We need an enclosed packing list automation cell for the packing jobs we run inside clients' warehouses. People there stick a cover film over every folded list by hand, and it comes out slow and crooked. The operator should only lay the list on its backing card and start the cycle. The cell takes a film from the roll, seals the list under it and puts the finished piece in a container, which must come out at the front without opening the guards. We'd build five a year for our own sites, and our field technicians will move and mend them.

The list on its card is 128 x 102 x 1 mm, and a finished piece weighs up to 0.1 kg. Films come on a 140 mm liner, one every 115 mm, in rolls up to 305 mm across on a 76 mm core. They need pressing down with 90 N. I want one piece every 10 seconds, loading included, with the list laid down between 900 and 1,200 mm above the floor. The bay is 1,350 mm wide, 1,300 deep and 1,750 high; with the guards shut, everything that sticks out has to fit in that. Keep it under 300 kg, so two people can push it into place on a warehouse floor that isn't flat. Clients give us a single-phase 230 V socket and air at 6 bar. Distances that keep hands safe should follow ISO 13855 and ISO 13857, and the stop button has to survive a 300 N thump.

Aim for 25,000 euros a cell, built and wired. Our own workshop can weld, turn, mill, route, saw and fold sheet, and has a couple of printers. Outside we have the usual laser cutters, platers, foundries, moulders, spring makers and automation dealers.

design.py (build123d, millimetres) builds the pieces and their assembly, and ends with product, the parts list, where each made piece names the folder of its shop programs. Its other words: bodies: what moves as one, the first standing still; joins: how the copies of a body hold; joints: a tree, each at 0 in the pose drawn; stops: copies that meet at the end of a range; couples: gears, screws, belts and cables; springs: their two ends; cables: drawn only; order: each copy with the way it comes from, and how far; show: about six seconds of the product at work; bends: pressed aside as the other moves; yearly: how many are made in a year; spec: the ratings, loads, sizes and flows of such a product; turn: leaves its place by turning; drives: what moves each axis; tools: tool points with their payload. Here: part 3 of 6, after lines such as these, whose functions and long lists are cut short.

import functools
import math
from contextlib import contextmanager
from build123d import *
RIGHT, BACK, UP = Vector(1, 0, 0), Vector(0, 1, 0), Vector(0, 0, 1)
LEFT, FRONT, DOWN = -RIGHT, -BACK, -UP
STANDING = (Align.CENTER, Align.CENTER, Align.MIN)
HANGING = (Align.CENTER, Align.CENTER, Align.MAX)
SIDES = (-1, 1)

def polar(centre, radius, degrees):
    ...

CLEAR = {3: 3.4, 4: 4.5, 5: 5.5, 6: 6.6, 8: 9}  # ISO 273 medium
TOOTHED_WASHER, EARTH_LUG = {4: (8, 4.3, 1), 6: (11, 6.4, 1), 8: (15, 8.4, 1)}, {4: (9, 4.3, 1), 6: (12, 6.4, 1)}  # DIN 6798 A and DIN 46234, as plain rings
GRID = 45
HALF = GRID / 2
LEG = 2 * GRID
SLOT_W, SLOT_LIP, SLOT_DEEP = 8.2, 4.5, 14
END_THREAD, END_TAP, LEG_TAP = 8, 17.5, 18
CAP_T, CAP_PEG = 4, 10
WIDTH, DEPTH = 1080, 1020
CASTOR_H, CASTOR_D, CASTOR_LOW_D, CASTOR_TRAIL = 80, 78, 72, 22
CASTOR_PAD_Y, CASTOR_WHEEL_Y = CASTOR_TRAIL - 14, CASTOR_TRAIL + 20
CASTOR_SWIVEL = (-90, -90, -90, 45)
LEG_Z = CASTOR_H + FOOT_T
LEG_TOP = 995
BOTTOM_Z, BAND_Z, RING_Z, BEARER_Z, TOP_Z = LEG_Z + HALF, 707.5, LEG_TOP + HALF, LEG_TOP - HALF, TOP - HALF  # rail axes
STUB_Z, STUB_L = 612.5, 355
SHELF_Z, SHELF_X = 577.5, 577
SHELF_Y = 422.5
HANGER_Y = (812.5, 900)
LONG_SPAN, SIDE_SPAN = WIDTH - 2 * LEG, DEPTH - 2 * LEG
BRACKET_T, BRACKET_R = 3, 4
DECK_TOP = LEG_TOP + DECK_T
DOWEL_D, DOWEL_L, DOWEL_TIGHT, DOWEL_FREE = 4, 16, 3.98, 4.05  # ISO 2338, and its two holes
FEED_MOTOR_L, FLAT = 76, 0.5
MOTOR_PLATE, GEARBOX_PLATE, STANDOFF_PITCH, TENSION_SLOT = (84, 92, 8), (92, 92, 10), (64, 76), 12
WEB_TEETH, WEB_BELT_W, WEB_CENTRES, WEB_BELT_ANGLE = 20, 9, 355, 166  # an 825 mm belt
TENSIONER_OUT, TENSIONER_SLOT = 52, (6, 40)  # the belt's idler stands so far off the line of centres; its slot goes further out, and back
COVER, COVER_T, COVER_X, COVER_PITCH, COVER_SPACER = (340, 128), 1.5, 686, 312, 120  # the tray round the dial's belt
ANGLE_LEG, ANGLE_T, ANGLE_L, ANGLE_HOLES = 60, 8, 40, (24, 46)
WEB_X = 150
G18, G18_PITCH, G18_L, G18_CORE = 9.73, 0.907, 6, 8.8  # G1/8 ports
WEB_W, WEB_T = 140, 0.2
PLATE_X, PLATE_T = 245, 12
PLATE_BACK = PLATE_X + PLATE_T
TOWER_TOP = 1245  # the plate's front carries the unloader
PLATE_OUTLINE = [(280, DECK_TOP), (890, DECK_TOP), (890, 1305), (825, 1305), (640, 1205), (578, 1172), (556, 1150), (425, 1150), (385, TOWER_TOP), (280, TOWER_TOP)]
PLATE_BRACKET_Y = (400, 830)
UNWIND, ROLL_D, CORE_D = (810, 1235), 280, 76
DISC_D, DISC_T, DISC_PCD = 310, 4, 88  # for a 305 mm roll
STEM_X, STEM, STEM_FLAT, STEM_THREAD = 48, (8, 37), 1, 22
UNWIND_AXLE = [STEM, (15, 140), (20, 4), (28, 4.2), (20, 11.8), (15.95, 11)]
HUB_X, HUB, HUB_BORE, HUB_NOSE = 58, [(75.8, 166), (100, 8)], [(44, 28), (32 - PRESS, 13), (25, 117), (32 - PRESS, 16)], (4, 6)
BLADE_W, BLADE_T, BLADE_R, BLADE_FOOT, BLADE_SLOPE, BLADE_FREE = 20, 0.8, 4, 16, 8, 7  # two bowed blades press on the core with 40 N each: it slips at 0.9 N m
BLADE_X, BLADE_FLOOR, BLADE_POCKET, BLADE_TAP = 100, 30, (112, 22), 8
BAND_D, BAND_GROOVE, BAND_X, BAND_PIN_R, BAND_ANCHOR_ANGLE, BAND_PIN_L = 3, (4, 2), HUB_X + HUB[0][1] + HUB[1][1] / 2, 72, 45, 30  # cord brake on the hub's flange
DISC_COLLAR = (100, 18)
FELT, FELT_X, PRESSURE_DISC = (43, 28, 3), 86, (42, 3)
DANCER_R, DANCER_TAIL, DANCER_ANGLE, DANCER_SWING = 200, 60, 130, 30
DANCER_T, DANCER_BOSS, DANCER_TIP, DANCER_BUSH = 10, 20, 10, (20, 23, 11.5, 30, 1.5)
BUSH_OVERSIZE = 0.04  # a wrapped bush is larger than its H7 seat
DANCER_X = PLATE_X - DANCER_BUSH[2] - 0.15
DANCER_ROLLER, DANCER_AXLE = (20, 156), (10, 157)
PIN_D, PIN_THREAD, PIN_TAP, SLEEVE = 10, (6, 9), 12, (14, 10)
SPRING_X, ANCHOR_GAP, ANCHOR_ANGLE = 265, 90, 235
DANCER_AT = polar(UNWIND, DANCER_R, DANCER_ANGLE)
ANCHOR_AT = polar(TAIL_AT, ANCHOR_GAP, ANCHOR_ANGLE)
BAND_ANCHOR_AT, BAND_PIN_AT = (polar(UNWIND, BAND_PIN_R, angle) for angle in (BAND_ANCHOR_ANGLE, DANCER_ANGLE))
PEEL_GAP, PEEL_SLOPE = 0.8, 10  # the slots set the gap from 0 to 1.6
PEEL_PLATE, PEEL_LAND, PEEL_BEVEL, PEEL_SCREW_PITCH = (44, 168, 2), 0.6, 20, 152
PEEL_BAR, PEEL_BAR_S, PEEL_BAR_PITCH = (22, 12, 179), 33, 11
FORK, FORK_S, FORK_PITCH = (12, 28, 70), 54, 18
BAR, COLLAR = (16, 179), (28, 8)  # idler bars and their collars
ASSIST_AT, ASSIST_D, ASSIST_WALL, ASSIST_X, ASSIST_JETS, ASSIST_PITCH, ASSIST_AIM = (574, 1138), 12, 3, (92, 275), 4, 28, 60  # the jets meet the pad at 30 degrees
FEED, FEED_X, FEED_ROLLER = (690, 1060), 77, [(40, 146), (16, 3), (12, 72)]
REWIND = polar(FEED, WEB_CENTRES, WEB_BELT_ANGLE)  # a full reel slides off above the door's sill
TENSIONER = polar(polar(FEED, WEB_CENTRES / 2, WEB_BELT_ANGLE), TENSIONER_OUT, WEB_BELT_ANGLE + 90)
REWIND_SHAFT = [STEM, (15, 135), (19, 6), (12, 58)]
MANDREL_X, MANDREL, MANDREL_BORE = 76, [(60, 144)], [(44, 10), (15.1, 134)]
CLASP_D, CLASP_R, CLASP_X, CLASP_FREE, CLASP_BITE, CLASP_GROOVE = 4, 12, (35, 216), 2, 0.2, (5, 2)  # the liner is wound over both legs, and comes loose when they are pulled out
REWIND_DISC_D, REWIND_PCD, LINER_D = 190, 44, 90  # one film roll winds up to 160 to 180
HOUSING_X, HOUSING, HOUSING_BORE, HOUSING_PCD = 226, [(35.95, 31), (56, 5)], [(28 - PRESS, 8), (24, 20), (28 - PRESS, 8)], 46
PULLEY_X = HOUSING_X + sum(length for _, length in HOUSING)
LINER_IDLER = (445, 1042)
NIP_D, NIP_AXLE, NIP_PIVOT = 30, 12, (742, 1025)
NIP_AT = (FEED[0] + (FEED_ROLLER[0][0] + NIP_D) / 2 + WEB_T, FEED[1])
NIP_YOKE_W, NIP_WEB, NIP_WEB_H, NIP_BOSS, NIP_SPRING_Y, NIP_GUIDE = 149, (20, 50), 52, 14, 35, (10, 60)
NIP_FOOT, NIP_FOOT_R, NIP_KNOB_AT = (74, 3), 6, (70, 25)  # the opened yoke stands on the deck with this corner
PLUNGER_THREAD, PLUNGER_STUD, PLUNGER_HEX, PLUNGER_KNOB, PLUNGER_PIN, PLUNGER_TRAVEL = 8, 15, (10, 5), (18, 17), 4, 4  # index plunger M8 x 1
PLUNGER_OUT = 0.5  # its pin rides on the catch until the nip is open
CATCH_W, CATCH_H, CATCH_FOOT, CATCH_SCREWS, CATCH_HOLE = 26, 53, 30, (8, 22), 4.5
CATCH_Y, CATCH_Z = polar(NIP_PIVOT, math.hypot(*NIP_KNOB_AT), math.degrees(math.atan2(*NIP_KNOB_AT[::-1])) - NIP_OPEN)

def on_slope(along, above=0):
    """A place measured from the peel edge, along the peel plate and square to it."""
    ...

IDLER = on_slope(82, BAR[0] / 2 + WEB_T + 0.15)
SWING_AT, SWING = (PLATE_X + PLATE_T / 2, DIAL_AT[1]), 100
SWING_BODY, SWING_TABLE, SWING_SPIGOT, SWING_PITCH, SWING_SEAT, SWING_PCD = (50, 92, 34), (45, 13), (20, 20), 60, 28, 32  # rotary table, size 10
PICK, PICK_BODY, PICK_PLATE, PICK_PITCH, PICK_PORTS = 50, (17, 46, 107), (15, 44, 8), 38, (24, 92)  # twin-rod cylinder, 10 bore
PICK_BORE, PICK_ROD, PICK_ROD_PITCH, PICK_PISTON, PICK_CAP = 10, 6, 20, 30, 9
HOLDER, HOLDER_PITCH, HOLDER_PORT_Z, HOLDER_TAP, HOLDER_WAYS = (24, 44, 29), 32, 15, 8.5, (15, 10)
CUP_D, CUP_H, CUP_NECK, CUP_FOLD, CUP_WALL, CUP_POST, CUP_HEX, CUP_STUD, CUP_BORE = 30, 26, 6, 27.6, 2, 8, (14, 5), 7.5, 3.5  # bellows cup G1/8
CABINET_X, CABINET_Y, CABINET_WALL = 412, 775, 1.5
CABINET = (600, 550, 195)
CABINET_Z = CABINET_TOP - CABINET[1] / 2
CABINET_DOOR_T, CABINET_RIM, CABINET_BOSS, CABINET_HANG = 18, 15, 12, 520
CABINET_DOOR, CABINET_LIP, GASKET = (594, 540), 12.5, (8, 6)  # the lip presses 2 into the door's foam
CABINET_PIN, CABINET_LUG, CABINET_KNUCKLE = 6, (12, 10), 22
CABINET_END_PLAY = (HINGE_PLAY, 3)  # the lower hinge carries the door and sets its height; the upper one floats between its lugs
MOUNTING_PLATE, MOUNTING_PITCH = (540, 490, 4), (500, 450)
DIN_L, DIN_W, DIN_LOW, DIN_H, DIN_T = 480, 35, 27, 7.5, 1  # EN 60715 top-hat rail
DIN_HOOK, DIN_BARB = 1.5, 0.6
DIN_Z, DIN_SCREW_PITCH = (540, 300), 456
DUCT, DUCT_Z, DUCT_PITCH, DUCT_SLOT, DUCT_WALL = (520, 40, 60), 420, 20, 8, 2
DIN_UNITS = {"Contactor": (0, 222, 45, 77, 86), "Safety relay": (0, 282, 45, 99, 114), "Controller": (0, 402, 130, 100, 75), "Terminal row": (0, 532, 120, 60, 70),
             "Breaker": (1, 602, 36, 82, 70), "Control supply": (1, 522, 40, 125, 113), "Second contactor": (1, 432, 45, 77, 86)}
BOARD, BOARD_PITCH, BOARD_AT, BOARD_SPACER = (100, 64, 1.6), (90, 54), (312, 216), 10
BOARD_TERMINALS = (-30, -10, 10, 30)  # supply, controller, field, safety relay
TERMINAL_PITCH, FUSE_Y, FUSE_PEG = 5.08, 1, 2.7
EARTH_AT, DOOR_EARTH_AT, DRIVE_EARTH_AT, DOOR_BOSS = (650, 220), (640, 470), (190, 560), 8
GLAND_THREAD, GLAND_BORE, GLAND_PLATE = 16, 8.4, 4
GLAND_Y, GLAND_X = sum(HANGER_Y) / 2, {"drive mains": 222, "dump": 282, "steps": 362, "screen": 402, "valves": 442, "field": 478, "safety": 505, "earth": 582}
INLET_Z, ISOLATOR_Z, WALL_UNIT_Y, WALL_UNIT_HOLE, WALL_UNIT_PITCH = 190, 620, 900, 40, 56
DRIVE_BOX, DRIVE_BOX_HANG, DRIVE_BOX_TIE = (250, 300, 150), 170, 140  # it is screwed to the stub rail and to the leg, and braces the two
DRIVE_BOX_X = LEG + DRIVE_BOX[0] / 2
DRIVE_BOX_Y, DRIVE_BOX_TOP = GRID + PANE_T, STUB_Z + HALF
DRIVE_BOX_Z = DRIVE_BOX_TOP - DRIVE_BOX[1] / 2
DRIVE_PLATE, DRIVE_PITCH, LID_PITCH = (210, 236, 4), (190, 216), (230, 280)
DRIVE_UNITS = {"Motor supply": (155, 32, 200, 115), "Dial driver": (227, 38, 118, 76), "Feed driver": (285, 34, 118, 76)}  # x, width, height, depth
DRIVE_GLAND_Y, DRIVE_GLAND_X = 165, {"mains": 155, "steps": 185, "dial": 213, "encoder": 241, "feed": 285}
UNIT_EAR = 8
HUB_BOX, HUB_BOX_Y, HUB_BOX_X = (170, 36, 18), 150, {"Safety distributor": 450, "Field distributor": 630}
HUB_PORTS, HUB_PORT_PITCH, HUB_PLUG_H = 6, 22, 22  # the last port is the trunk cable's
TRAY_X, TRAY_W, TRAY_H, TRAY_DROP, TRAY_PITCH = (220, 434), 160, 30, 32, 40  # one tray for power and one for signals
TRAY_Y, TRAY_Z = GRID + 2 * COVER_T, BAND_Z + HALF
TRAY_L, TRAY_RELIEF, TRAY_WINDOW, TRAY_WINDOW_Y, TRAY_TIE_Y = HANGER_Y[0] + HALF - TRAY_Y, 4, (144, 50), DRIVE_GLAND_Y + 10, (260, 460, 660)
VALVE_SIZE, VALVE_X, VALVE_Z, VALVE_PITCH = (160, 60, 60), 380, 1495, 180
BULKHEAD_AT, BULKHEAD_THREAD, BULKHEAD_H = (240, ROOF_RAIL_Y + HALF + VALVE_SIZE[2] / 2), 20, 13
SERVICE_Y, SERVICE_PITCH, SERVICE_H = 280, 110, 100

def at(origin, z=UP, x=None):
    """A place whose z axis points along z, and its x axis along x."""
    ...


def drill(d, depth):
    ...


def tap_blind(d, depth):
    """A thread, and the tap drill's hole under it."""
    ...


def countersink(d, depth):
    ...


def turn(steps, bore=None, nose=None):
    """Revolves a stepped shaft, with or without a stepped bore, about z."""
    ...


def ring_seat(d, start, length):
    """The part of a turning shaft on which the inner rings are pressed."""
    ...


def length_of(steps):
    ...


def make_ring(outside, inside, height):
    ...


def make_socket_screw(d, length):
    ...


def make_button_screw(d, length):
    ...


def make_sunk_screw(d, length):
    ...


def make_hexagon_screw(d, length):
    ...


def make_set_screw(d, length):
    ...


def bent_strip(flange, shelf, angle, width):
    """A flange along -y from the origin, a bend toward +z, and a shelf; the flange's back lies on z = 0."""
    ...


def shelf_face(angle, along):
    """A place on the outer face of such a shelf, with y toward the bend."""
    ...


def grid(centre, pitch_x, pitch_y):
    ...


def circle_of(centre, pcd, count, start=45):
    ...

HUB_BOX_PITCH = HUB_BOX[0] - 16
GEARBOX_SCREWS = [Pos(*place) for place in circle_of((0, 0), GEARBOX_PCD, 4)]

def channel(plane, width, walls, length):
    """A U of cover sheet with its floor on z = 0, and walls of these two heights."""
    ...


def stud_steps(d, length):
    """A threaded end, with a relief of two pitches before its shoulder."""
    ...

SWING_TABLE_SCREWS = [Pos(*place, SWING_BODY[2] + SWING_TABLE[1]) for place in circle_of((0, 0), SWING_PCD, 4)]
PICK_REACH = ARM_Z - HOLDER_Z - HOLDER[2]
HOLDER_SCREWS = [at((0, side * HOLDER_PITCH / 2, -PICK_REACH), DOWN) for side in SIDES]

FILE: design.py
def make_pick_rods():
    """Both pistons and rods, and their end plate."""
    with BuildPart() as rods:
        with Locations((0, 0, -PICK_REACH)):
            Box(*PICK_PLATE, align=STANDING)
        with Locations((0, 0, -PICK_CAP)), GridLocations(1, PICK_ROD_PITCH, 1, 2):
            Cylinder(PICK_BORE / 2 - 0.1, PICK_PISTON, align=HANGING)
            Cylinder(PICK_ROD / 2, PICK_REACH - PICK_CAP, align=HANGING)
        with Locations(*HOLDER_SCREWS):
            drill(4, PICK_PLATE[2])
    return rods.part


def make_cup_holder():
    """The cup screws into its underside, and the tube's fitting into its -x side."""
    with BuildPart() as holder:
        with BuildSketch():
            RectangleRounded(*HOLDER[:2], 3)
            with GridLocations(1, HOLDER_PITCH, 1, 2):
                Circle(CLEAR[4] / 2, mode=Mode.SUBTRACT)
        extrude(amount=HOLDER[2])
        for port, depth in zip((at((0, 0, 0), DOWN), at((-HOLDER[0] / 2, 0, HOLDER_PORT_Z), LEFT)), HOLDER_WAYS):
            with Locations(port):
                drill(G18, HOLDER_TAP)
                drill(G18_CORE, depth)
    return holder.part


def make_cup_fitting():
    with BuildPart() as fitting:
        with BuildSketch():
            RegularPolygon(CUP_HEX[0] / 2, 6, major_radius=False)
        extrude(amount=-CUP_HEX[1])
        Cylinder(G18 / 2, CUP_STUD, align=STANDING)
        Cylinder(CUP_POST / 2, CUP_HEX[1] + CUP_NECK, align=HANGING)
        Hole(CUP_BORE / 2)
    return fitting.part


def make_cup():
    top, neck, fold = -CUP_HEX[1], CUP_POST / 2 + CUP_WALL, (CUP_H - CUP_NECK) / 1.6
    shoulder = top - CUP_NECK
    outside = [(neck, top), (neck, shoulder), (CUP_FOLD / 2, shoulder - 0.45 * fold), (CUP_FOLD / 2, shoulder - 0.55 * fold), (neck + 0.12 * CUP_D, shoulder - fold), (CUP_D / 2, top - CUP_H)]
    with BuildPart() as cup:
        with BuildSketch(Plane.XZ):
            Polygon(*outside, *[(r - CUP_WALL, z) for r, z in outside[::-1]], align=None)
        revolve(axis=Axis.Z)
    return cup.part


# ================================================================ film feeder
PEEL_BAR_SCREWS = [on_slope(PEEL_BAR_S + side * PEEL_BAR_PITCH / 2, -PEEL_PLATE[2] - PEEL_BAR[1] / 2) for side in SIDES]
FORK_SCREWS = [on_slope(FORK_S, side * FORK_PITCH / 2) for side in SIDES]
IDLER_BARS = [IDLER, NIP_PIVOT, LINER_IDLER]

def make_web_plate():
    """Its origin is its lower front corner."""
    holes = {
        HOUSING[0][0] + 0.05: [FEED, REWIND], UNWIND_AXLE[-1][0] + 0.05: [UNWIND], CLEAR[8]: IDLER_BARS, CLEAR[5]: PEEL_BAR_SCREWS + [on_slope(FORK_S)], CLEAR[4]: FORK_SCREWS, ASSIST_D + 0.05: [ASSIST_AT], DOWEL_TIGHT: [BAND_ANCHOR_AT],
        6: grid(FEED, *STANDOFF_PITCH) + [ANCHOR_AT] + [(y, DECK_TOP + s) for y in PLATE_BRACKET_Y for s in ANGLE_HOLES],
        4: circle_of(FEED, HOUSING_PCD, 4, 0) + circle_of(REWIND, HOUSING_PCD, 4, 0)}
    with BuildPart() as plate:
        with BuildSketch(Plane((-PLATE_OUTLINE[0][0], -DECK_TOP, 0))) as outline:
            Polygon(*PLATE_OUTLINE, align=None)
            fillet([v for v in outline.vertices() if v.Y > DECK_TOP + 1], 15)
            with BuildLine(mode=Mode.PRIVATE):
                swing = CenterArc(UNWIND, DANCER_TAIL, DANCER_ANGLE + 180, DANCER_SWING)
            SlotArc(swing, SLEEVE[0] + 0.1, mode=Mode.SUBTRACT)  # its ends stop the dancer
            with Locations(polar(TENSIONER, (TENSIONER_SLOT[0] - TENSIONER_SLOT[1]) / 2, WEB_BELT_ANGLE + 90)):
                SlotCenterToCenter(sum(TENSIONER_SLOT), CLEAR[6], rotation=WEB_BELT_ANGLE + 90, mode=Mode.SUBTRACT)
            for d, places in holes.items():
                with Locations(*places):
                    Circle(d / 2, mode=Mode.SUBTRACT)
        extrude(amount=PLATE_T)
        with Locations(at((SWING_AT[1] - PLATE_OUTLINE[0][0], TOWER_TOP - DECK_TOP, PLATE_T / 2), BACK)), GridLocations(SWING_PITCH, 1, 2, 1):
            tap_blind(5, 14)
    return plate.part


def flat(radius, depth, start, length):
    """A flat toward +x on a shaft along z."""
    with Locations((radius - depth, 0, start)):
        Box(radius, 2 * radius, length, align=(Align.MIN, Align.CENTER, Align.MIN), mode=Mode.SUBTRACT)


STEM_FLAT_L = STEM[1] - 1
SET_FLAT = (PULLEY_X + 1, 8)  # where the flat under a pulley's set screw starts, and its length


def make_unwind_axle():
    with BuildPart() as axle:
        turn(UNWIND_AXLE)
        flat(STEM[0] / 2, STEM_FLAT, 0, STEM_FLAT_L)
        with Locations((0, 0, length_of(UNWIND_AXLE))):
            tap_blind(8, 18)
    return axle.part


def blade_pocket():
    """Seen from outside the hub, with x along its axis."""
    with BuildSketch() as pocket, Locations((BLADE_X - HUB_X - 6, 0)):
        RectangleRounded(*BLADE_POCKET, 5, align=(Align.MIN, Align.CENTER))
    return pocket.sketch


def make_unwind_hub():
    with BuildPart() as hub:
        turn(HUB, HUB_BORE, HUB_NOSE)
        with BuildSketch(Plane.XZ) as groove, Locations((HUB[1][0] / 2, BAND_X - HUB_X)):
            Rectangle(2 * BAND_GROOVE[1], BAND_GROOVE[0])
        revolve(groove.sketch, Axis.Z, mode=Mode.SUBTRACT)
        with Locations((0, 0, length_of(HUB))), PolarLocations(DISC_PCD / 2, 3, 60):
            drill(4, HUB[1][1])
        for way in (RIGHT, LEFT):
            floor = at(BLADE_FLOOR * way, way, UP)
            with BuildSketch(Plane(floor)):
                add(blade_pocket())
            extrude(amount=CORE_D / 2, mode=Mode.SUBTRACT)
            with Locations(floor * Pos(X=BLADE_X - HUB_X + BLADE_FOOT / 2)):
                tap_blind(4, BLADE_TAP)
    return hub.part


BLADE_CROWN = math.sqrt((CORE_D / 2) ** 2 - (BLADE_W / 2) ** 2) - BLADE_FLOOR  # where its edges meet the core
BLADE_BENDS = (BLADE_SLOPE, -2 * BLADE_SLOPE)


def blade_corners():
    """The corners of the blade's middle line: heel, end of the foot, crown and toe."""
    slope, bend = math.radians(BLADE_SLOPE), BLADE_R + BLADE_T / 2
    rise = BLADE_CROWN - BLADE_T + bend * (1 / math.cos(slope) - 1)
    run = rise / math.tan(slope)
    return [(y, z + BLADE_T / 2) for y, z in ((0, 0), (BLADE_FOOT, 0), (BLADE_FOOT + run, rise), (BLADE_FOOT + 2 * run, 0))]


def make_core_blade():
    """Its foot lies on z = 0; its toe slides on the pocket's floor as the core presses it down."""
    with BuildPart() as blade:
        with BuildSketch(Plane.YZ):
            with BuildLine():
                middle = FilletPolyline(*blade_corners(), radius=BLADE_R + BLADE_T / 2)
            trace(middle, BLADE_T)
        extrude(amount=BLADE_W / 2, both=True)
        with Locations((0, BLADE_FOOT / 2, BLADE_T)):
            drill(CLEAR[4], BLADE_T)
    return blade.part


def guide_disc(d, bore, pcd):
    with BuildPart() as disc:
        Cylinder(d / 2, DISC_T, align=STANDING)
        Hole(bore / 2)
        with Locations((0, 0, DISC_T)), PolarLocations(pcd / 2, 3, 60):
            countersink(4, DISC_T)
    return disc.part


def make_roll_disc():
    return guide_disc(DISC_D, CORE_D, DISC_PCD)


def make_rewind_disc():
    return guide_disc(REWIND_DISC_D, 20, REWIND_PCD)


def make_disc_collar():
    with BuildPart() as collar:
        turn([DISC_COLLAR], [(CORE_D, DISC_COLLAR[1])])
        with Locations((0, 0, DISC_COLLAR[1])), PolarLocations(DISC_PCD / 2, 3, 60):
            tap_blind(4, 8)
        with Locations(at((DISC_COLLAR[0] / 2, 0, DISC_COLLAR[1] / 2), RIGHT)):
            drill(4, DISC_COLLAR[0] / 2)
    return collar.part


def make_felt_washer():
    return make_ring(*FELT)


def make_pressure_disc():
    """Its D hole keys it to the stem."""
    with BuildPart() as disc:
        with BuildSketch(mode=Mode.PRIVATE) as hole:
            Circle(STEM[0] / 2 + 0.15)
            with Locations((STEM[0] - STEM_FLAT + 0.15, 0)):
                Rectangle(STEM[0], 2 * STEM[0], mode=Mode.SUBTRACT)
        with BuildSketch():
            Circle(PRESSURE_DISC[0] / 2)
            add(hole.sketch, mode=Mode.SUBTRACT)
        extrude(amount=PRESSURE_DISC[1])
    return disc.part


def make_dancer_arm():
    with BuildPart() as arm:
        with BuildSketch() as outline:
            Polygon((-DANCER_TAIL - DANCER_TIP, -DANCER_TIP), (0, -DANCER_BOSS), (DANCER_R + DANCER_TIP, -DANCER_TIP), (DANCER_R + DANCER_TIP, DANCER_TIP), (0, DANCER_BOSS), (-DANCER_TAIL - DANCER_TIP, DANCER_TIP), align=None)
            fillet(outline.vertices(), DANCER_TIP - 2)
            Circle(DANCER_BUSH[1] / 2, mode=Mode.SUBTRACT)
            with Locations((-DANCER_TAIL, 0)):
                Circle(CLEAR[PIN_THREAD[0]] / 2, mode=Mode.SUBTRACT)
            with Locations((BAND_PIN_R, 0)):
                Circle(DOWEL_TIGHT / 2, mode=Mode.SUBTRACT)
        extrude(amount=DANCER_T)
        with Locations((DANCER_R, 0, DANCER_T)):
            countersink(6, DANCER_T)
    return arm.part


def make_dancer_bush():
    bore, outside, length, flange, flange_t = DANCER_BUSH
    with BuildPart() as bush:
        Cylinder((outside + BUSH_OVERSIZE) / 2, length, align=STANDING)
        with Locations((0, 0, length)):
            Cylinder(flange / 2, flange_t, align=HANGING)
        Hole(bore / 2 + 0.03)
    return bush.part


def make_dancer_axle():
    with BuildPart() as axle:
        turn([DANCER_AXLE])
        with Locations(at((0, 0, 0), DOWN), at((0, 0, DANCER_AXLE[1]))):
            tap_blind(6, 12)
    return axle.part


DANCER_ROLLER_BORE = [(DANCER_AXLE[0] + 0.2, DANCER_ROLLER[1])]


def make_dancer_roller():
    with BuildPart() as roller:
        turn([DANCER_ROLLER], DANCER_ROLLER_BORE)
    return roller.part


PIN_STUD = stud_steps(*PIN_THREAD)
HOOK_HOLE, HOOK_INSET = 2.5, 5
TAIL_PIN = [(PIN_D, round(SPRING_X + HOOK_INSET - DANCER_X - DANCER_T))]
ANCHOR_PIN = [*PIN_STUD, (PIN_D, SPRING_X + HOOK_INSET - PLATE_BACK)]


def spring_pin(steps):
    turn(steps)
    with Locations(at((PIN_D / 2, 0, length_of(steps) - HOOK_INSET), RIGHT)):
        drill(HOOK_HOLE, PIN_D)  # takes the spring's hook


def make_tail_pin():
    with BuildPart() as pin:
        spring_pin(TAIL_PIN)
        with Locations(at((0, 0, 0), DOWN)):
            tap_blind(PIN_THREAD[0], PIN_TAP)
    return pin.part


def make_anchor_pin():
    with BuildPart() as pin:
        spring_pin(ANCHOR_PIN)
    return pin.part


def make_idler_bar():
    with BuildPart() as bar:
        turn([BAR])
        with Locations((0, 0, BAR[1])):
            tap_blind(8, 16)
    return bar.part


COLLAR_BORE = [(BAR[0] + 0.1, COLLAR[1])]


def make_guide_collar():
    with BuildPart() as collar:
        turn([COLLAR], COLLAR_BORE)
        with Locations(at((COLLAR[0] / 2, 0, COLLAR[1] / 2), RIGHT)):
            drill(4, COLLAR[0] / 2)
    return collar.part


def make_peel_bar():
    """Along z, with its end on the web plate at z = 0; the peel plate lies on its +y face."""
    with BuildPart() as bar:
        Box(*PEEL_BAR, align=STANDING)
        with Locations(at((0, 0, 0), DOWN)), GridLocations(PEEL_BAR_PITCH, 1, 2, 1):
            tap_blind(5, 10)
        with Locations(*[at((0, PEEL_BAR[1] / 2, PLATE_X - WEB_X + side * PEEL_SCREW_PITCH / 2), BACK) for side in SIDES]):
            drill(4, PEEL_BAR[1])
    return bar.part


def make_peel_plate():
    """The peel edge lies on x = 0, at the top."""
    length, width, thickness = PEEL_PLATE
    with BuildPart() as plate:
        with BuildSketch():
            Rectangle(length, width, align=(Align.MIN, Align.CENTER))
            with Locations((PEEL_BAR_S, 0)), GridLocations(1, PEEL_SCREW_PITCH, 1, 2):
                SlotCenterToCenter(2 * PEEL_GAP, CLEAR[4], mode=Mode.SUBTRACT)
        extrude(amount=thickness)
        with BuildSketch(Plane.XZ):
            Polygon((0, 0), ((thickness - PEEL_LAND) / math.tan(math.radians(PEEL_BEVEL)), 0), (0, thickness - PEEL_LAND), align=None)
        extrude(amount=width, both=True, mode=Mode.SUBTRACT)
    return plate.part


def make_fork_sensor():
    with BuildPart() as fork:
        Box(*FORK, align=STANDING)
        with Locations((0, 0, FORK[2])):
            Box(FORK[0], 3, FORK[2] - 15, align=HANGING, mode=Mode.SUBTRACT)
        with Locations(at((0, 0, 0), DOWN)), GridLocations(1, FORK_PITCH, 1, 2):
            drill(4, 10)
    return fork.part


ASSIST_JET_Z = [WEB_X - ASSIST_X[0] + (k - (ASSIST_JETS - 1) / 2) * ASSIST_PITCH for k in range(ASSIST_JETS)]
ASSIST_JET_D, ASSIST_PLUG = 1, (8, 8)


def make_assist_tube():
    with BuildPart() as tube:
        Cylinder(ASSIST_D / 2, ASSIST_X[1] - ASSIST_X[0], align=STANDING)
        Hole(ASSIST_D / 2 - ASSIST_WALL)
        with Locations(at((0, 0, 0), DOWN)):
            tap_blind(ASSIST_PLUG[0], ASSIST_PLUG[1] + 2)
        with Locations(*[at((ASSIST_D / 2, 0, z), RIGHT) for z in ASSIST_JET_Z]):
            drill(ASSIST_JET_D, ASSIST_D / 2)
    return tube.part


UNION_GRIP = 16


def make_union():
    with BuildPart() as union:
        turn([(20, UNION_GRIP + 4), (12, 15)], [(ASSIST_D - 0.09, UNION_GRIP), (4, 6), (6.1, 13)])
    return union.part


def make_bearing_housing():
    with BuildPart() as housing:
        turn(HOUSING, HOUSING_BORE)
        with PolarLocations(HOUSING_PCD / 2, 4):
            Hole(CLEAR[4] / 2)
    return housing.part


def make_feed_roller():
    """Its face is knurled."""
    with BuildPart() as roller:
        turn(FEED_ROLLER)
        ring_seat(FEED_ROLLER[2][0], HOUSING_X - FEED_X, length_of(HOUSING))
        flat(FEED_ROLLER[2][0] / 2, FLAT, SET_FLAT[0] - FEED_X, FEED_X + length_of(FEED_ROLLER) - SET_FLAT[0])
    return roller.part


def make_rewind_shaft():
    with BuildPart() as shaft:
        turn(REWIND_SHAFT)
        ring_seat(REWIND_SHAFT[3][0], HOUSING_X - STEM_X, length_of(HOUSING))
        flat(STEM[0] / 2, STEM_FLAT, 0, STEM_FLAT_L)
        flat(REWIND_SHAFT[3][0] / 2, FLAT, SET_FLAT[0] - STEM_X, SET_FLAT[1])
    return shaft.part


def make_mandrel():
    with BuildPart() as mandrel:
        turn(MANDREL, MANDREL_BORE)
        with Locations((0, 0, length_of(MANDREL))), PolarLocations(REWIND_PCD / 2, 3, 60):
            tap_blind(4, 12)
        with GridLocations(1, MANDREL[0][0], 1, 2):
            Box(CLASP_GROOVE[0], 2 * CLASP_GROOVE[1], length_of(MANDREL), align=STANDING, mode=Mode.SUBTRACT)
    return mandrel.part


CLASP_SPAN, CLASP_L = MANDREL[0][0] - 2 * (CLASP_GROOVE[1] + CLASP_BITE) + CLASP_D, CLASP_X[1] - CLASP_X[0]


def make_clasp():
    """A hairpin whose bow lies at z = 0; its legs spring into the mandrel's grooves, and one of them traps the liner's tail."""
    with BuildPart() as clasp:
        with BuildLine(Plane.YZ) as wire:
            FilletPolyline((-CLASP_SPAN / 2, CLASP_L), (-CLASP_SPAN / 2, 0), (CLASP_SPAN / 2, 0), (CLASP_SPAN / 2, CLASP_L), radius=CLASP_R)
        with BuildSketch(Plane((0, -CLASP_SPAN / 2, CLASP_L))):
            Circle(CLASP_D / 2)
        sweep(path=wire.line)
    return clasp.part


def make_liner_roll():
    with BuildPart() as roll:
        with BuildSketch():
            Circle(LINER_D / 2)
            Ellipse(MANDREL[0][0] / 2, (CLASP_SPAN + CLASP_D) / 2, mode=Mode.SUBTRACT)
        extrude(amount=WEB_W)
    return roll.part


NIP_ARM = (NIP_AT[0] - NIP_PIVOT[0], NIP_AT[1] - NIP_PIVOT[1])
NIP_BEND = NIP_WEB_H - BRACKET_R - BRACKET_T


def nip_ear():
    """One ear of the yoke, about its pivot, up to where the bend starts."""
    with BuildSketch() as ear:
        back, sole, shoulder = NIP_FOOT[0] + NIP_FOOT_R, NIP_FOOT[1] - NIP_FOOT_R, NIP_BEND - BRACKET_T
        Polygon((-NIP_BOSS, -NIP_BOSS), (NIP_BOSS, -NIP_BOSS), (2 * NIP_BOSS, sole), (back, sole), (back, NIP_KNOB_AT[1] + 10), (NIP_WEB[1], NIP_KNOB_AT[1] + 10), (NIP_WEB[1], NIP_BEND),
                (NIP_WEB[0], NIP_BEND), (NIP_WEB[0], shoulder), (NIP_ARM[0] - 8, shoulder), (NIP_ARM[0] - 8, NIP_ARM[1] - 8), align=None)
        fillet([v for v in ear.vertices() if v.Y < 0 or v.X < 0 or v.X > NIP_WEB[1] + 1], NIP_FOOT_R)
        Circle(BAR[0] / 2 + 0.15, mode=Mode.SUBTRACT)
        with Locations(NIP_ARM):
            Circle(CLEAR[5] / 2, mode=Mode.SUBTRACT)
        with Locations(NIP_KNOB_AT):
            Circle(PLUNGER_THREAD / 2 + 0.1, mode=Mode.SUBTRACT)
    return ear.sketch


def make_nip_yoke():
    """It swings about z; its web is the spring's seat."""
    with BuildPart() as yoke:
        with BuildSketch(Plane.ZY.offset(-NIP_WEB[1])):
            with Locations((0, NIP_WEB_H - 10)):
                RectangleRounded(NIP_YOKE_W, 20, BRACKET_R + BRACKET_T)
                RectangleRounded(NIP_YOKE_W - 2 * BRACKET_T, 20 - 2 * BRACKET_T, BRACKET_R, mode=Mode.SUBTRACT)
            with Locations((0, NIP_BEND)):
                Rectangle(2 * NIP_YOKE_W, 20, align=(Align.CENTER, Align.MAX), mode=Mode.SUBTRACT)
        extrude(amount=NIP_WEB[1] - NIP_WEB[0])
        for z in (-NIP_YOKE_W / 2, NIP_YOKE_W / 2 - BRACKET_T):
            with BuildSketch(Plane.XY.offset(z)):
                add(nip_ear())
            extrude(amount=BRACKET_T)
    return yoke.part


def make_nip_plunger():
    """The index plunger's body; its hexagon stands on z = 0."""
    with BuildPart() as body:
        with BuildSketch():
            RegularPolygon(PLUNGER_HEX[0] / 2, 6, major_radius=False)
        extrude(amount=PLUNGER_HEX[1])
        Cylinder(PLUNGER_THREAD / 2, PLUNGER_STUD, align=HANGING)
        Hole(PLUNGER_PIN / 2 + 0.03)
    return body.part


def make_nip_knob():
    """The plunger's knob and pin, as they stand while the pin rides on the catch."""
    under = PLUNGER_HEX[1] + PLUNGER_TRAVEL - PLUNGER_OUT
    with BuildPart() as knob:
        with Locations((0, 0, under)):
            Cone(0.3 * PLUNGER_KNOB[0], PLUNGER_KNOB[0] / 2, PLUNGER_KNOB[1] / 2, align=STANDING)
            Cylinder(PLUNGER_PIN / 2, under + PLUNGER_STUD + PLUNGER_OUT, align=HANGING)
        with Locations((0, 0, under + PLUNGER_KNOB[1])):
            Cylinder(PLUNGER_KNOB[0] / 2, PLUNGER_KNOB[1] / 2, align=HANGING)
        fillet(knob.edges().group_by(Axis.Z)[-1], 5)
        chamfer(knob.edges().group_by(Axis.Z)[0], 0.3)
    return knob.part


CATCH_SEAT = CATCH_Z - DECK_TOP - BRACKET_R - BRACKET_T


def make_nip_catch():
    """The plunger drops into its hole, and keeps the nip open while the web is threaded."""
    with BuildPart() as catch:
        bent_strip(CATCH_FOOT, CATCH_H - BRACKET_R - BRACKET_T, 90, CATCH_W)
        with Locations(*[(0, -s, BRACKET_T) for s in CATCH_SCREWS]):
            drill(4, BRACKET_T)
        with Locations(shelf_face(90, CATCH_SEAT)):
            drill(CATCH_HOLE, BRACKET_T)
    return catch.part


NIP_AXLE_L = NIP_YOKE_W - 2 * BRACKET_T


def make_nip_axle():
    with BuildPart() as axle:
        Cylinder(NIP_AXLE / 2, NIP_AXLE_L)
        with Locations(at((0, 0, NIP_AXLE_L / 2)), at((0, 0, -NIP_AXLE_L / 2), DOWN)):
            tap_blind(5, 11)
    return axle.part


def make_nip_roller():
    with BuildPart() as roller:
        Cylinder(NIP_D / 2, WEB_W + 2)
        chamfer(roller.edges().filter_by(GeomType.CIRCLE), 1)
        Hole(NIP_AXLE / 2 + 0.05)
    return roller.part


def make_web():
    """The liner's way from the roll to the mandrel. Each wheel: centre, radius, and 1 if the web goes round it anticlockwise."""
    wheels = [(UNWIND, ROLL_D / 2, -1), (DANCER_AT, DANCER_ROLLER[0] / 2, 1), (IDLER, BAR[0] / 2, -1), (on_slope(0, -PEEL_LAND / 2), 0.7 * PEEL_LAND, 1),
              (FEED, FEED_ROLLER[0][0] / 2, -1), (LINER_IDLER, BAR[0] / 2, -1), (REWIND, LINER_D / 2, -1)]
    normals = []
    for (a, ra, sa), (b, rb, sb) in zip(wheels, wheels[1:]):
        lean = math.asin((sb * (rb + WEB_T / 2) - sa * (ra + WEB_T / 2)) / math.dist(a, b))
        normals.append(math.degrees(math.atan2(b[1] - a[1], b[0] - a[0]) - lean) - 90)
    with BuildPart() as web:
        with BuildSketch(Plane((-UNWIND[0], -UNWIND[1], 0))):
            with BuildLine():
                ends = []
                for side in SIDES:
                    touch = lambda k, angle: polar(wheels[k][0], wheels[k][2] * (wheels[k][1] + WEB_T / 2) + side * WEB_T / 2, angle)
                    for k, normal in enumerate(normals):
                        Line(touch(k, normal), touch(k + 1, normal))
                        if k:
                            wrap = wheels[k][2] * (wheels[k][2] * (normal - normals[k - 1]) % 360)
                            ThreePointArc(touch(k, normals[k - 1]), touch(k, normals[k - 1] + wrap / 2), touch(k, normal))
                    ends.append((touch(0, normals[0]), touch(len(normals), normals[-1])))
                for pair in zip(*ends):
                    Line(*pair)
            make_face()
        extrude(amount=WEB_W / 2 - 0.5, both=True)
    return web.part


# ================================================================ cabinets; each has its back on z = 0, with y upright
def enclosure(size, bosses, hang, glands):
    """An open steel box with bosses for its mounting plate, and a tapped round pad under its top for each gland."""
    width, height, depth = size
    Box(*size, align=STANDING)
    with Locations((0, 0, CABINET_WALL)):
        Box(width - 2 * CABINET_WALL, height - 2 * CABINET_WALL, depth, align=STANDING, mode=Mode.SUBTRACT)
    with GridLocations(*bosses, 2, 2):
        Cylinder(7, CABINET_BOSS, align=STANDING)
    with Locations((0, 0, CABINET_BOSS)), GridLocations(*bosses, 2, 2):
        drill(6, CABINET_BOSS - 1)
    with Locations(*[at((x, height / 2, z), BACK) for x, z in glands]):
        Cylinder(GLAND_THREAD * 0.8, GLAND_PLATE, align=HANGING)
        drill(GLAND_THREAD, GLAND_PLATE)
    with Locations(*hang):
        drill(CLEAR[6], CABINET_WALL)


CABINET_GLANDS = [(CABINET_X - x, GLAND_Y - CABINET_Y) for x in GLAND_X.values()]
DRIVE_GLANDS = [(DRIVE_BOX_X - x, DRIVE_GLAND_Y - DRIVE_BOX_Y) for x in DRIVE_GLAND_X.values()]
CABINET_PINS = (-200, 200)
CABINET_HINGE = (-(CABINET[0] + CABINET_LUG[0]) / 2, CABINET[2] + CABINET_DOOR_T - 3)
CABINET_OPENING = [side - 2 * CABINET_RIM for side in CABINET[:2]]
WALL_UNITS = [(z - CABINET_Z, WALL_UNIT_Y - CABINET_Y) for z in (INLET_Z, ISOLATOR_Z)]
WALL_UNIT_SCREWS = [(y + side * WALL_UNIT_PITCH / 2, z) for y, z in WALL_UNITS for side in SIDES]


def make_cabinet():
    width, height, depth = CABINET
    with BuildPart() as cabinet:
        enclosure(CABINET, MOUNTING_PITCH, [at((side * CABINET_HANG / 2, height / 2, y - CABINET_Y), BACK) for side in SIDES for y in HANGER_Y], CABINET_GLANDS)
        with Locations((0, 0, depth)):
            Box(width, height, CABINET_WALL, align=HANGING)
            Box(*[side + 2 * CABINET_WALL for side in CABINET_OPENING], CABINET_LIP, align=STANDING)
            Box(*CABINET_OPENING, 2 * CABINET_LIP, mode=Mode.SUBTRACT)
        with GridLocations(width - 40, height - 40, 2, 2):
            Cylinder(5, 2 * CABINET_WALL, mode=Mode.SUBTRACT)  # wall fixing holes
        with Locations(*[(CABINET_HINGE[0], y + side * (CABINET_KNUCKLE + CABINET_LUG[1]) / 2, CABINET_HINGE[1]) for y in CABINET_PINS for side in SIDES]):
            Box(*CABINET_LUG, 2 * CABINET_DOOR_T, align=HANGING)
            Cylinder(CABINET_LUG[0] / 2, CABINET_LUG[1], rotation=(90, 0, 0))
            Cylinder(CABINET_PIN / 2 + 0.05, CABINET_LUG[1], rotation=(90, 0, 0), mode=Mode.SUBTRACT)
        with Locations(*[at((-width / 2, y, z), LEFT) for y, z in WALL_UNITS]):
            drill(WALL_UNIT_HOLE, CABINET_WALL)
        with Locations(*[at((-width / 2, y, z), LEFT) for y, z in WALL_UNIT_SCREWS]):
            Cylinder(5, 6, align=HANGING)
            drill(4, 6)
    return cabinet.part


DOOR_EARTH = at((CABINET_X - DOOR_EARTH_AT[0], DOOR_EARTH_AT[1] - CABINET_Z, CABINET[2] + CABINET_DOOR_T - CABINET_WALL - DOOR_BOSS), DOWN)


def make_cabinet_door():
    """A folded tray that shuts over the cabinet's lip, with an earth boss; its lock is drawn without the cam"""
    width, _, depth = CABINET
    with BuildPart() as door:
        with Locations((0, 0, depth)):
            Box(*CABINET_DOOR, CABINET_DOOR_T, align=STANDING)
            Box(*[side - 2 * CABINET_WALL for side in CABINET_DOOR], CABINET_DOOR_T - CABINET_WALL, align=STANDING, mode=Mode.SUBTRACT)
        for y, play in zip(CABINET_PINS, CABINET_END_PLAY):
            with Locations(at((CABINET_HINGE[0], y, CABINET_HINGE[1]), BACK)):
                Cylinder(CABINET_LUG[0] / 2 - 0.5, CABINET_KNUCKLE - play)
                Box(CABINET_WALL - CABINET_HINGE[0] - CABINET_DOOR[0] / 2, 6, CABINET_KNUCKLE - play, align=(Align.MIN, Align.CENTER, Align.CENTER))
                Cylinder(CABINET_PIN / 2 + 0.05, CABINET_KNUCKLE, mode=Mode.SUBTRACT)
        with Locations((width / 2 - 40, 0, depth + CABINET_DOOR_T)):
            Cylinder(14, 5, align=STANDING)
            Box(8, 30, 14, align=STANDING)
        with Locations(DOOR_EARTH):
            Cylinder(5, DOOR_BOSS, align=HANGING)
            drill(4, DOOR_BOSS - 1)
    return door.part


def make_door_gasket():
    with BuildPart() as gasket:
        with BuildSketch(Plane.XY.offset(CABINET[2] + CABINET_DOOR_T - CABINET_WALL)):
            Rectangle(*[side + CABINET_WALL + GASKET[0] for side in CABINET_OPENING])
            Rectangle(*[side + CABINET_WALL - GASKET[0] for side in CABINET_OPENING], mode=Mode.SUBTRACT)
        extrude(amount=-GASKET[1])
    return gasket.part


CABINET_PIN_L = CABINET_KNUCKLE + 2 * CABINET_LUG[1]


def make_cabinet_pin():
    """It pulls out upward, and frees the door."""
    with BuildPart() as pin:
        turn([(CABINET_PIN, CABINET_PIN_L), (CABINET_PIN + 3, 3)])
    return pin.part


def on_plate(x, z):
    """A place on the mounting plate, seen from the cabinet's door."""
    return CABINET_X - x, z - CABINET_Z


DIN_SCREWS = [(CABINET_X + side * DIN_SCREW_PITCH / 2, z) for z in DIN_Z for side in SIDES]
DUCT_SCREWS = [(CABINET_X + side * (DUCT[0] / 2 - 10), DUCT_Z) for side in SIDES]
BOARD_SCREWS = grid(BOARD_AT, *BOARD_PITCH)


def make_mounting_plate():
    with BuildPart() as plate:
        with BuildSketch():
            RectangleRounded(*MOUNTING_PLATE[:2], 5)
            with GridLocations(*MOUNTING_PITCH, 2, 2):
                Circle(CLEAR[6] / 2, mode=Mode.SUBTRACT)
            for d, places in ((4, DIN_SCREWS + DUCT_SCREWS + [EARTH_AT]), (3, BOARD_SCREWS)):
                with Locations(*[on_plate(*p) for p in places]):
                    Circle(d / 2, mode=Mode.SUBTRACT)
        extrude(amount=MOUNTING_PLATE[2])
    return plate.part


def make_din_rail():
    half = [(DIN_LOW / 2, 0), (DIN_LOW / 2, DIN_H - DIN_T), (DIN_W / 2, DIN_H - DIN_T), (DIN_W / 2, DIN_H), (DIN_LOW / 2 - DIN_T, DIN_H), (DIN_LOW / 2 - DIN_T, DIN_T)]
    with BuildPart() as rail:
        with BuildSketch(Plane.YZ):
            Polygon(*half, *[(-y, z) for y, z in half[::-1]], align=None)
        extrude(amount=DIN_L / 2, both=True)
        with GridLocations(DIN_SCREW_PITCH, 1, 2, 1):
            Hole(CLEAR[4] / 2)
    return rail.part


def make_din_unit(name):
    """A case whose two hooks snap behind the rail's flanges, with a row of terminal screws above and below."""
    _, _, width, height, depth = DIN_UNITS[name]
    edge, under = DIN_W / 2, DIN_H - DIN_T
    with BuildPart() as case:
        with Locations((0, 0, DIN_H)):
            Box(width, height, depth - 2.5, align=STANDING)
            Box(width, 0.5 * height, depth + 5.5, align=STANDING)
            with GridLocations(1, DIN_W + DIN_HOOK, 1, 2):
                Box(width, 3 * DIN_HOOK, 10, align=STANDING, mode=Mode.SUBTRACT)
        with BuildSketch(Plane.YZ):
            Polygon((edge, DIN_H + 10), (edge, under), (edge - DIN_BARB, under), (edge, under - 2.5), (edge + DIN_HOOK, under - 2.5), (edge + DIN_HOOK, DIN_H + 10), align=None)
            mirror(about=Plane.YZ)
        extrude(amount=width / 2, both=True)
        with Locations((0, 0, depth + 5)), GridLocations(10, 0.78 * height, int(width // 10), 2):
            drill(5, 4)
    return case.part


def make_duct():
    length, width, depth = DUCT
    with BuildPart() as duct:
        Box(*DUCT, align=STANDING)
        with Locations((0, 0, DUCT_WALL)):
            Box(length, width - 2 * DUCT_WALL, depth, align=STANDING, mode=Mode.SUBTRACT)
        with Locations((0, 0, 7)), GridLocations(DUCT_PITCH, 1, length // DUCT_PITCH, 1):
            Box(DUCT_SLOT, width, depth, align=STANDING, mode=Mode.SUBTRACT)
        with GridLocations(DUCT_SCREWS[1][0] - DUCT_SCREWS[0][0], 1, 2, 1):
            Hole(CLEAR[4] / 2)
    return duct.part


def make_fuse_board():
    with BuildPart() as board:
        with BuildSketch():
            Rectangle(*BOARD[:2])
            with GridLocations(*BOARD_PITCH, 2, 2):
                Circle(3.2 / 2, mode=Mode.SUBTRACT)
            with Locations(*[(x + TERMINAL_PITCH / 2, FUSE_Y) for x in BOARD_TERMINALS[1:]]):
                Circle(FUSE_PEG / 2, mode=Mode.SUBTRACT)  # pegs of the fuse holders
        extrude(amount=BOARD[2])
    return board.part


def make_wall_unit(switch):
    """The mains inlet, or the isolator with its handle; the flange lies on z = 0."""
    with BuildPart() as unit:
        with BuildSketch():
            RectangleRounded(WALL_UNIT_PITCH + 14, 54, 5)
            with GridLocations(WALL_UNIT_PITCH, 1, 2, 1):
                Circle(CLEAR[4] / 2, mode=Mode.SUBTRACT)
        extrude(amount=4)
        Cylinder(WALL_UNIT_HOLE / 2 - 0.5, 30, align=HANGING)
        Cylinder(21, 14 if switch else 30, align=STANDING)
        if switch:
            Box(12, 46, 32, align=STANDING)
        else:
            with Locations((0, 0, 30)):
                drill(36, 22)
    return unit.part


def make_drive_box():
    with BuildPart() as box:
        on_rail = [at((side * DRIVE_BOX_HANG / 2, STUB_Z - DRIVE_BOX_Z, CABINET_WALL)) for side in SIDES]
        on_leg = [at((DRIVE_BOX[0] / 2, side * DRIVE_BOX_TIE / 2, LEG - HALF - DRIVE_BOX_Y), RIGHT) for side in SIDES]
        enclosure(DRIVE_BOX, DRIVE_PITCH, on_rail + on_leg, DRIVE_GLANDS)
        with Locations((0, 0, DRIVE_BOX[2])), GridLocations(*LID_PITCH, 2, 2):
            Box(18, 18, 12, align=HANGING)
            drill(4, 12)
    return box.part


def make_drive_box_lid():
    with BuildPart() as lid:
        Box(*DRIVE_BOX[:2], CABINET_WALL, align=STANDING)
        with GridLocations(*LID_PITCH, 2, 2):
            Hole(CLEAR[4] / 2)
    return lid.part


def drive_screws(name):
    x, _, height, _ = DRIVE_UNITS[name]
    return [(x, DRIVE_BOX_Z + side * (height + UNIT_EAR + 2) / 2) for side in SIDES]


def make_drive_plate():
    with BuildPart() as plate:
        with BuildSketch():
            RectangleRounded(*DRIVE_PLATE[:2], 5)
            with GridLocations(*DRIVE_PITCH, 2, 2):
                Circle(CLEAR[6] / 2, mode=Mode.SUBTRACT)
            with Locations(*[(DRIVE_BOX_X - x, z - DRIVE_BOX_Z) for x, z in sum(map(drive_screws, DRIVE_UNITS), [DRIVE_EARTH_AT])]):
                Circle(4 / 2, mode=Mode.SUBTRACT)
        extrude(amount=DRIVE_PLATE[2])
    return plate.part

def make_drive_unit(name):
    """A finned case that stands on edge, on two ears."""
    _, width, height, depth = DRIVE_UNITS[name]
    with BuildPart() as case:
        Box(width, height, depth, align=STANDING)
        Box(width, height + 2 * UNIT_EAR + 4, 2, align=STANDING)
        with GridLocations(1, height + UNIT_EAR + 2, 1, 2):
            Hole(CLEAR[4] / 2)
        for k in range(1, 7):
            with Locations((width / 2, 0, k * depth / 7)):
                Box(10, height, 5, mode=Mode.SUBTRACT)
    return case.part


def hub_port(k):
    return (k - (HUB_PORTS - 1) / 2) * HUB_PORT_PITCH


def make_distributor():
    with BuildPart() as box:
        Box(*HUB_BOX, align=STANDING)
        fillet(box.edges().filter_by(Axis.Z), 6)
        for k in range(HUB_PORTS):
            with Locations((hub_port(k), 0)):
                Cylinder(7.5 if k < HUB_PORTS - 1 else 13, HUB_BOX[2] + HUB_PLUG_H, align=STANDING)  # M12 plugs, and the trunk's M23 plug
        with GridLocations(HUB_BOX_PITCH, 1, 2, 1):
            Hole(CLEAR[4] / 2)
    return box.part


TRAY_FLOOR = TRAY_W - 4 * COVER_T


def tray_openings():
    with BuildSketch() as openings:
        with Locations((0, TRAY_WINDOW_Y - TRAY_Y)):
            RectangleRounded(*TRAY_WINDOW, 8)
        with Locations((0, HANGER_Y[0] - TRAY_Y)), GridLocations(TRAY_PITCH, 1, 2, 1):
            Circle(CLEAR[6] / 2)
        with Locations(*[(0, y - TRAY_Y) for y in TRAY_TIE_Y]), GridLocations(20, 1, 7, 1):
            Rectangle(3, 8)  # for cable ties
    return openings.sketch


def make_cable_tray():
    """Its floor starts at the origin; in front of it a flange is bent down on to the front rail."""
    with BuildPart() as tray:
        channel(Plane.XZ.offset(-(TRAY_L + TRAY_RELIEF) / 2), TRAY_W, (TRAY_H, TRAY_H), TRAY_L - TRAY_RELIEF)
        with BuildSketch(Plane.YZ):
            with Locations((0, -COVER_T)):
                Circle(2 * COVER_T)
                Circle(COVER_T, mode=Mode.SUBTRACT)
                Rectangle(2 * COVER_T, 2 * COVER_T, align=(Align.MAX, Align.MIN), mode=Mode.INTERSECT)
            with Locations((-2 * COVER_T, -COVER_T)):
                Rectangle(COVER_T, TRAY_DROP, align=(Align.MIN, Align.MAX))
            Rectangle(TRAY_RELIEF, COVER_T, align=Align.MIN)
        extrude(amount=TRAY_FLOOR / 2, both=True)
        extrude(tray_openings(), COVER_T, mode=Mode.SUBTRACT)
        with Locations(*[at((side * TRAY_PITCH / 2, -COVER_T, -HALF), BACK) for side in SIDES]):
            drill(CLEAR[6], COVER_T)
    return tray.part


# ================================================================ air
def make_valve_terminal():
    width, height, depth = VALVE_SIZE
    with BuildPart() as terminal:
        Box(*VALVE_SIZE, align=STANDING)
        with Locations((0, TOP_Z - VALVE_Z, 0)):
            Box(VALVE_PITCH + 14, 18, 6, align=STANDING)
            with GridLocations(VALVE_PITCH, 1, 2, 1):
                Hole(CLEAR[5] / 2)
        with Locations((0, 0, depth)), GridLocations(20, 1, 7, 1):
            Box(1.5, height, 20, mode=Mode.SUBTRACT)  # seams between the valve slices
    return terminal.part


def make_bulkhead_elbow():
    """It stands on the roof; the hose comes in from +x."""
    with BuildPart() as elbow:
        Cylinder(13, BULKHEAD_H + 10, align=STANDING)
        fillet(elbow.edges().group_by(Axis.Z)[-1], 6)
        Cylinder(BULKHEAD_THREAD / 2, 16, align=HANGING)
        with Locations(at((0, 0, BULKHEAD_H), RIGHT)):
            Cylinder(9.5, 32, align=STANDING)
            Cylinder(4.5, 32, align=STANDING, mode=Mode.SUBTRACT)
        with Locations((0, 0, BULKHEAD_H + 2)):
            drill(8, BULKHEAD_H + 18)
    return elbow.part


def make_service_unit():
    """Lockable shut-off valve, filter regulator with gauge, and dump valve on one wall bracket; air flows along -x."""
    with BuildPart() as unit:
        with Locations((0, SERVICE_H / 2, 0)):
            Box(SERVICE_PITCH + 24, SERVICE_H + 24, 4, align=STANDING)
        with GridLocations(SERVICE_PITCH, 1, 2, 1):
            Hole(CLEAR[5] / 2)
        with Locations((0, SERVICE_H, 4)), GridLocations(42, 1, 3, 1):
            Box(42, 42, 44, align=STANDING)
        with Locations(at((0, SERVICE_H - 12, 26), BACK)):
            Cylinder(17, 140)
        with Locations((0, SERVICE_H, 48)):
            Cylinder(16, 10, align=STANDING)
        with Locations(*[at((side * 42, SERVICE_H, 26), BACK) for side in SIDES]):
            Cylinder(12, 50, align=STANDING)
        with Locations(at((63, SERVICE_H, 26), RIGHT)):
            Cylinder(6, 24, align=STANDING)  # 1/4 NPT inlet nipple
    return unit.part


# ================================================================ where each copy stands, and how it gets there
# Screws, studs and set screws of the moving bodies, and the place cylinder's nose, go in with medium thread locker.
PLACES, BODIES, JOINS, SPRINGS, STEPS, FASTENERS = {}, {"frame": []}, [], [], [[]], {}
SCREW_KINDS = {"Socket": ("ISO4762", make_socket_screw), "Button": ("ISO7380", make_button_screw), "Sunk": ("ISO10642", make_sunk_screw), "Set": ("ISO4026", make_set_screw),
               "Hexagon": ("ISO4017", make_hexagon_screw)}


def place(piece, location, body="frame"):
    PLACES.setdefault(piece, []).append(location)
    name = f"{piece}-{len(PLACES[piece])}"
    BODIES.setdefault(body, []).append(name)
    return name


def put(names, way=None, travel=0, **more):
    STEPS[-1].append({"put": names, **({"from": list(way), "travel": travel} if way else {}), **more})


def fit(piece, location, way=None, travel=0, body="frame", **more):
    name = place(piece, location, body)
    put([name], way, travel, **more)
    return name


def join(how, first, *others):
    JOINS.extend([first, other, how] for other in others)


@contextmanager
def group(name, way=None, travel=0, **more):
    """What is fitted inside is built on the bench, and then goes in as one."""
    STEPS.append([])
    yield
    steps = STEPS.pop()
    STEPS[-1].append({"group": name, "steps": steps})
    put([f"@{name}"], way, travel, **more)


def screws(kind, d, length, points, face, body="frame", path=None, **more):
    """Screws whose heads bear at these points and look along face; path: their way out, where it isn't straight."""
    piece = f"{kind} screw M{d}x{length}"
    FASTENERS[piece] = {"bought": f"{SCREW_KINDS[kind][0]} M{d}x{length}"}
    names = [place(piece, at(point, face), body) for point in points]
    if path:
        put(names, path=[list(move) for move in path])
    else:
        put(names, face, length + 1, **more)
    return names


def slot_nuts(d, points, face, along, body="frame"):
    """Hammer nuts under these points of a profile's face; each drops into the slot and turns."""
    for point in points:
        seat = Vector(point) - SLOT_LIP * face
        fit(f"Hammer nut M{d}", at(seat, face, along), face, 15, body, turn={"at": list(seat), "axis": list(face), "angle": 90})


@contextmanager
def screwed_to_slot(kind, d, length, grip, points, face, along, body="frame", path=None):
    """The nuts go in first, then what is fitted inside, then the screws through its grip."""
    slot_nuts(d, points, face, along, body)
    yield
    screws(kind, d, length, [Vector(point) + grip * face for point in points], face, body, path)


def rail(piece, start, along, length, way=None, travel=0, ends=(0, 1), body="frame"):
    """A profile with its end screws started; their heads slide into the slots of its neighbours."""
    with group(f"{piece.lower()} {len(PLACES.get(piece, [])) + 1}", way, travel):
        name = fit(piece, along_profile(start, along), body=body)
        for end in ends:
            outward = along if end else -along
            screws("Button", END_THREAD, 20, [Vector(start) + end * length * along + SLOT_LIP * outward], outward, body)
    return name


def along_profile(start, along):
    return at(start, along, RIGHT if along.Z else UP.cross(along))


def cap(profile_copy, end, outward, body="frame"):
    join("press", profile_copy, fit("End cap", at(end, outward), outward, CAP_PEG + 2, body))  # its peg has crush ribs, and is drawn plain


def bearing(size, location, way, travel, shaft, housing, inner="frame", outer="frame"):
    rings = place(f"Inner ring {size}", location, inner), place(f"Outer ring {size}", location, outer)
    put(list(rings), way, travel)
    if inner != "frame":  # a fixed axle is ground h6, and its rings slide on
        join("press", rings[0], shaft)
    join("press", rings[1], housing)


def earth_point(d, length, seat, face, body="frame"):
    """A toothed washer that bites into the metal, a ring terminal, and a screw of their own."""
    washer, lug = TOOTHED_WASHER[d][2], EARTH_LUG[d][2]
    fit(f"Toothed washer M{d}", at(seat, face), face, 10, body)
    fit(f"Earth lug M{d}", at(Vector(seat) + washer * face, face), face, 10, body)
    screws("Button", d, length, [Vector(seat) + (washer + lug) * face], face, body)


def level(points, z):
    return [(x, y, z) for x, y in points]


def upright(x, points):
    return [(x, y, z) for y, z in points]


def facing_front(x, y, z):
    return at((x, y, z), FRONT, RIGHT)


def facing_back(x, y, z):
    return at((x, y, z), BACK, LEFT)


def across(x, point, way=RIGHT, toward=BACK):
    """A place on the film feeder: its axis runs across the cell."""
    return at((x, *point), way, toward)


def heading(degrees):
    return Vector(0, *polar((0, 0), 1, degrees))


EDGE_X, EDGE_Y = (HALF, WIDTH - HALF), (HALF, DEPTH - HALF)
OUTER_SIDES = [("left", 0, LEFT), ("right", WIDTH, RIGHT)]


# ---------------------------------------------------------------- base
def build_legs():
    for k, (x, y) in enumerate(grid((WIDTH / 2, DEPTH / 2), WIDTH - LEG, DEPTH - LEG)):
        with group(f"leg {k + 1}", UP, 20):
            fit("Leg", Location((x, y, LEG_Z), 90 * k))
            fit("Foot plate", at((x, y, LEG_Z), DOWN), DOWN, 10)
            screws("Sunk", END_THREAD, 25, level(grid((x, y), GRID, GRID), CASTOR_H), DOWN)
            swivel = Location((x, y, 0), CASTOR_SWIVEL[k])
            put([place("Castor", swivel * Pos(Z=CASTOR_H)), place("Castor thumb wheel", swivel * Pos(0, CASTOR_PAD_Y, CASTOR_H - 35)), place("Castor pad", swivel * Pos(Y=CASTOR_PAD_Y)),
                 place("Castor wheel", swivel * at((0, CASTOR_WHEEL_Y, 18), RIGHT))], DOWN, 20)


def down_the_legs(z):
    return UP, LEG_TOP - z + GRID


def build_base():
    for y in EDGE_Y:
        rail("Long rail", (LEG, y, BOTTOM_Z), RIGHT, LONG_SPAN, *down_the_legs(BOTTOM_Z))
    for x in EDGE_X:
        rail("Side rail", (x, LEG, BOTTOM_Z), BACK, SIDE_SPAN, *down_the_legs(BOTTOM_Z))
    stub = rail("Stub rail", (LEG, HALF, STUB_Z), RIGHT, STUB_L, *down_the_legs(STUB_Z), ends=[0])
    cap(stub, (LEG + STUB_L, HALF, STUB_Z), RIGHT)
    with group("shelf frame", *down_the_legs(SHELF_Z)):
        rail("Shelf side", (WIDTH - HALF, LEG, SHELF_Z), BACK, SIDE_SPAN)
        rail("Shelf back", (SHELF_X + GRID, SHELF_Y, SHELF_Z), RIGHT, WIDTH - 2 * GRID - SHELF_X, FRONT, SHELF_Y)
        arm = rail("Shelf arm", (SHELF_X + HALF, GRID, SHELF_Z), BACK, SHELF_Y - HALF, FRONT, GRID, ends=[0])
        front = rail("Shelf front", (SHELF_X, HALF, SHELF_Z), RIGHT, WIDTH - LEG - SHELF_X, RIGHT, GRID, ends=[1])
        cap(arm, (SHELF_X + HALF, SHELF_Y + HALF, SHELF_Z), BACK)
        cap(front, (SHELF_X, HALF, SHELF_Z), LEFT)
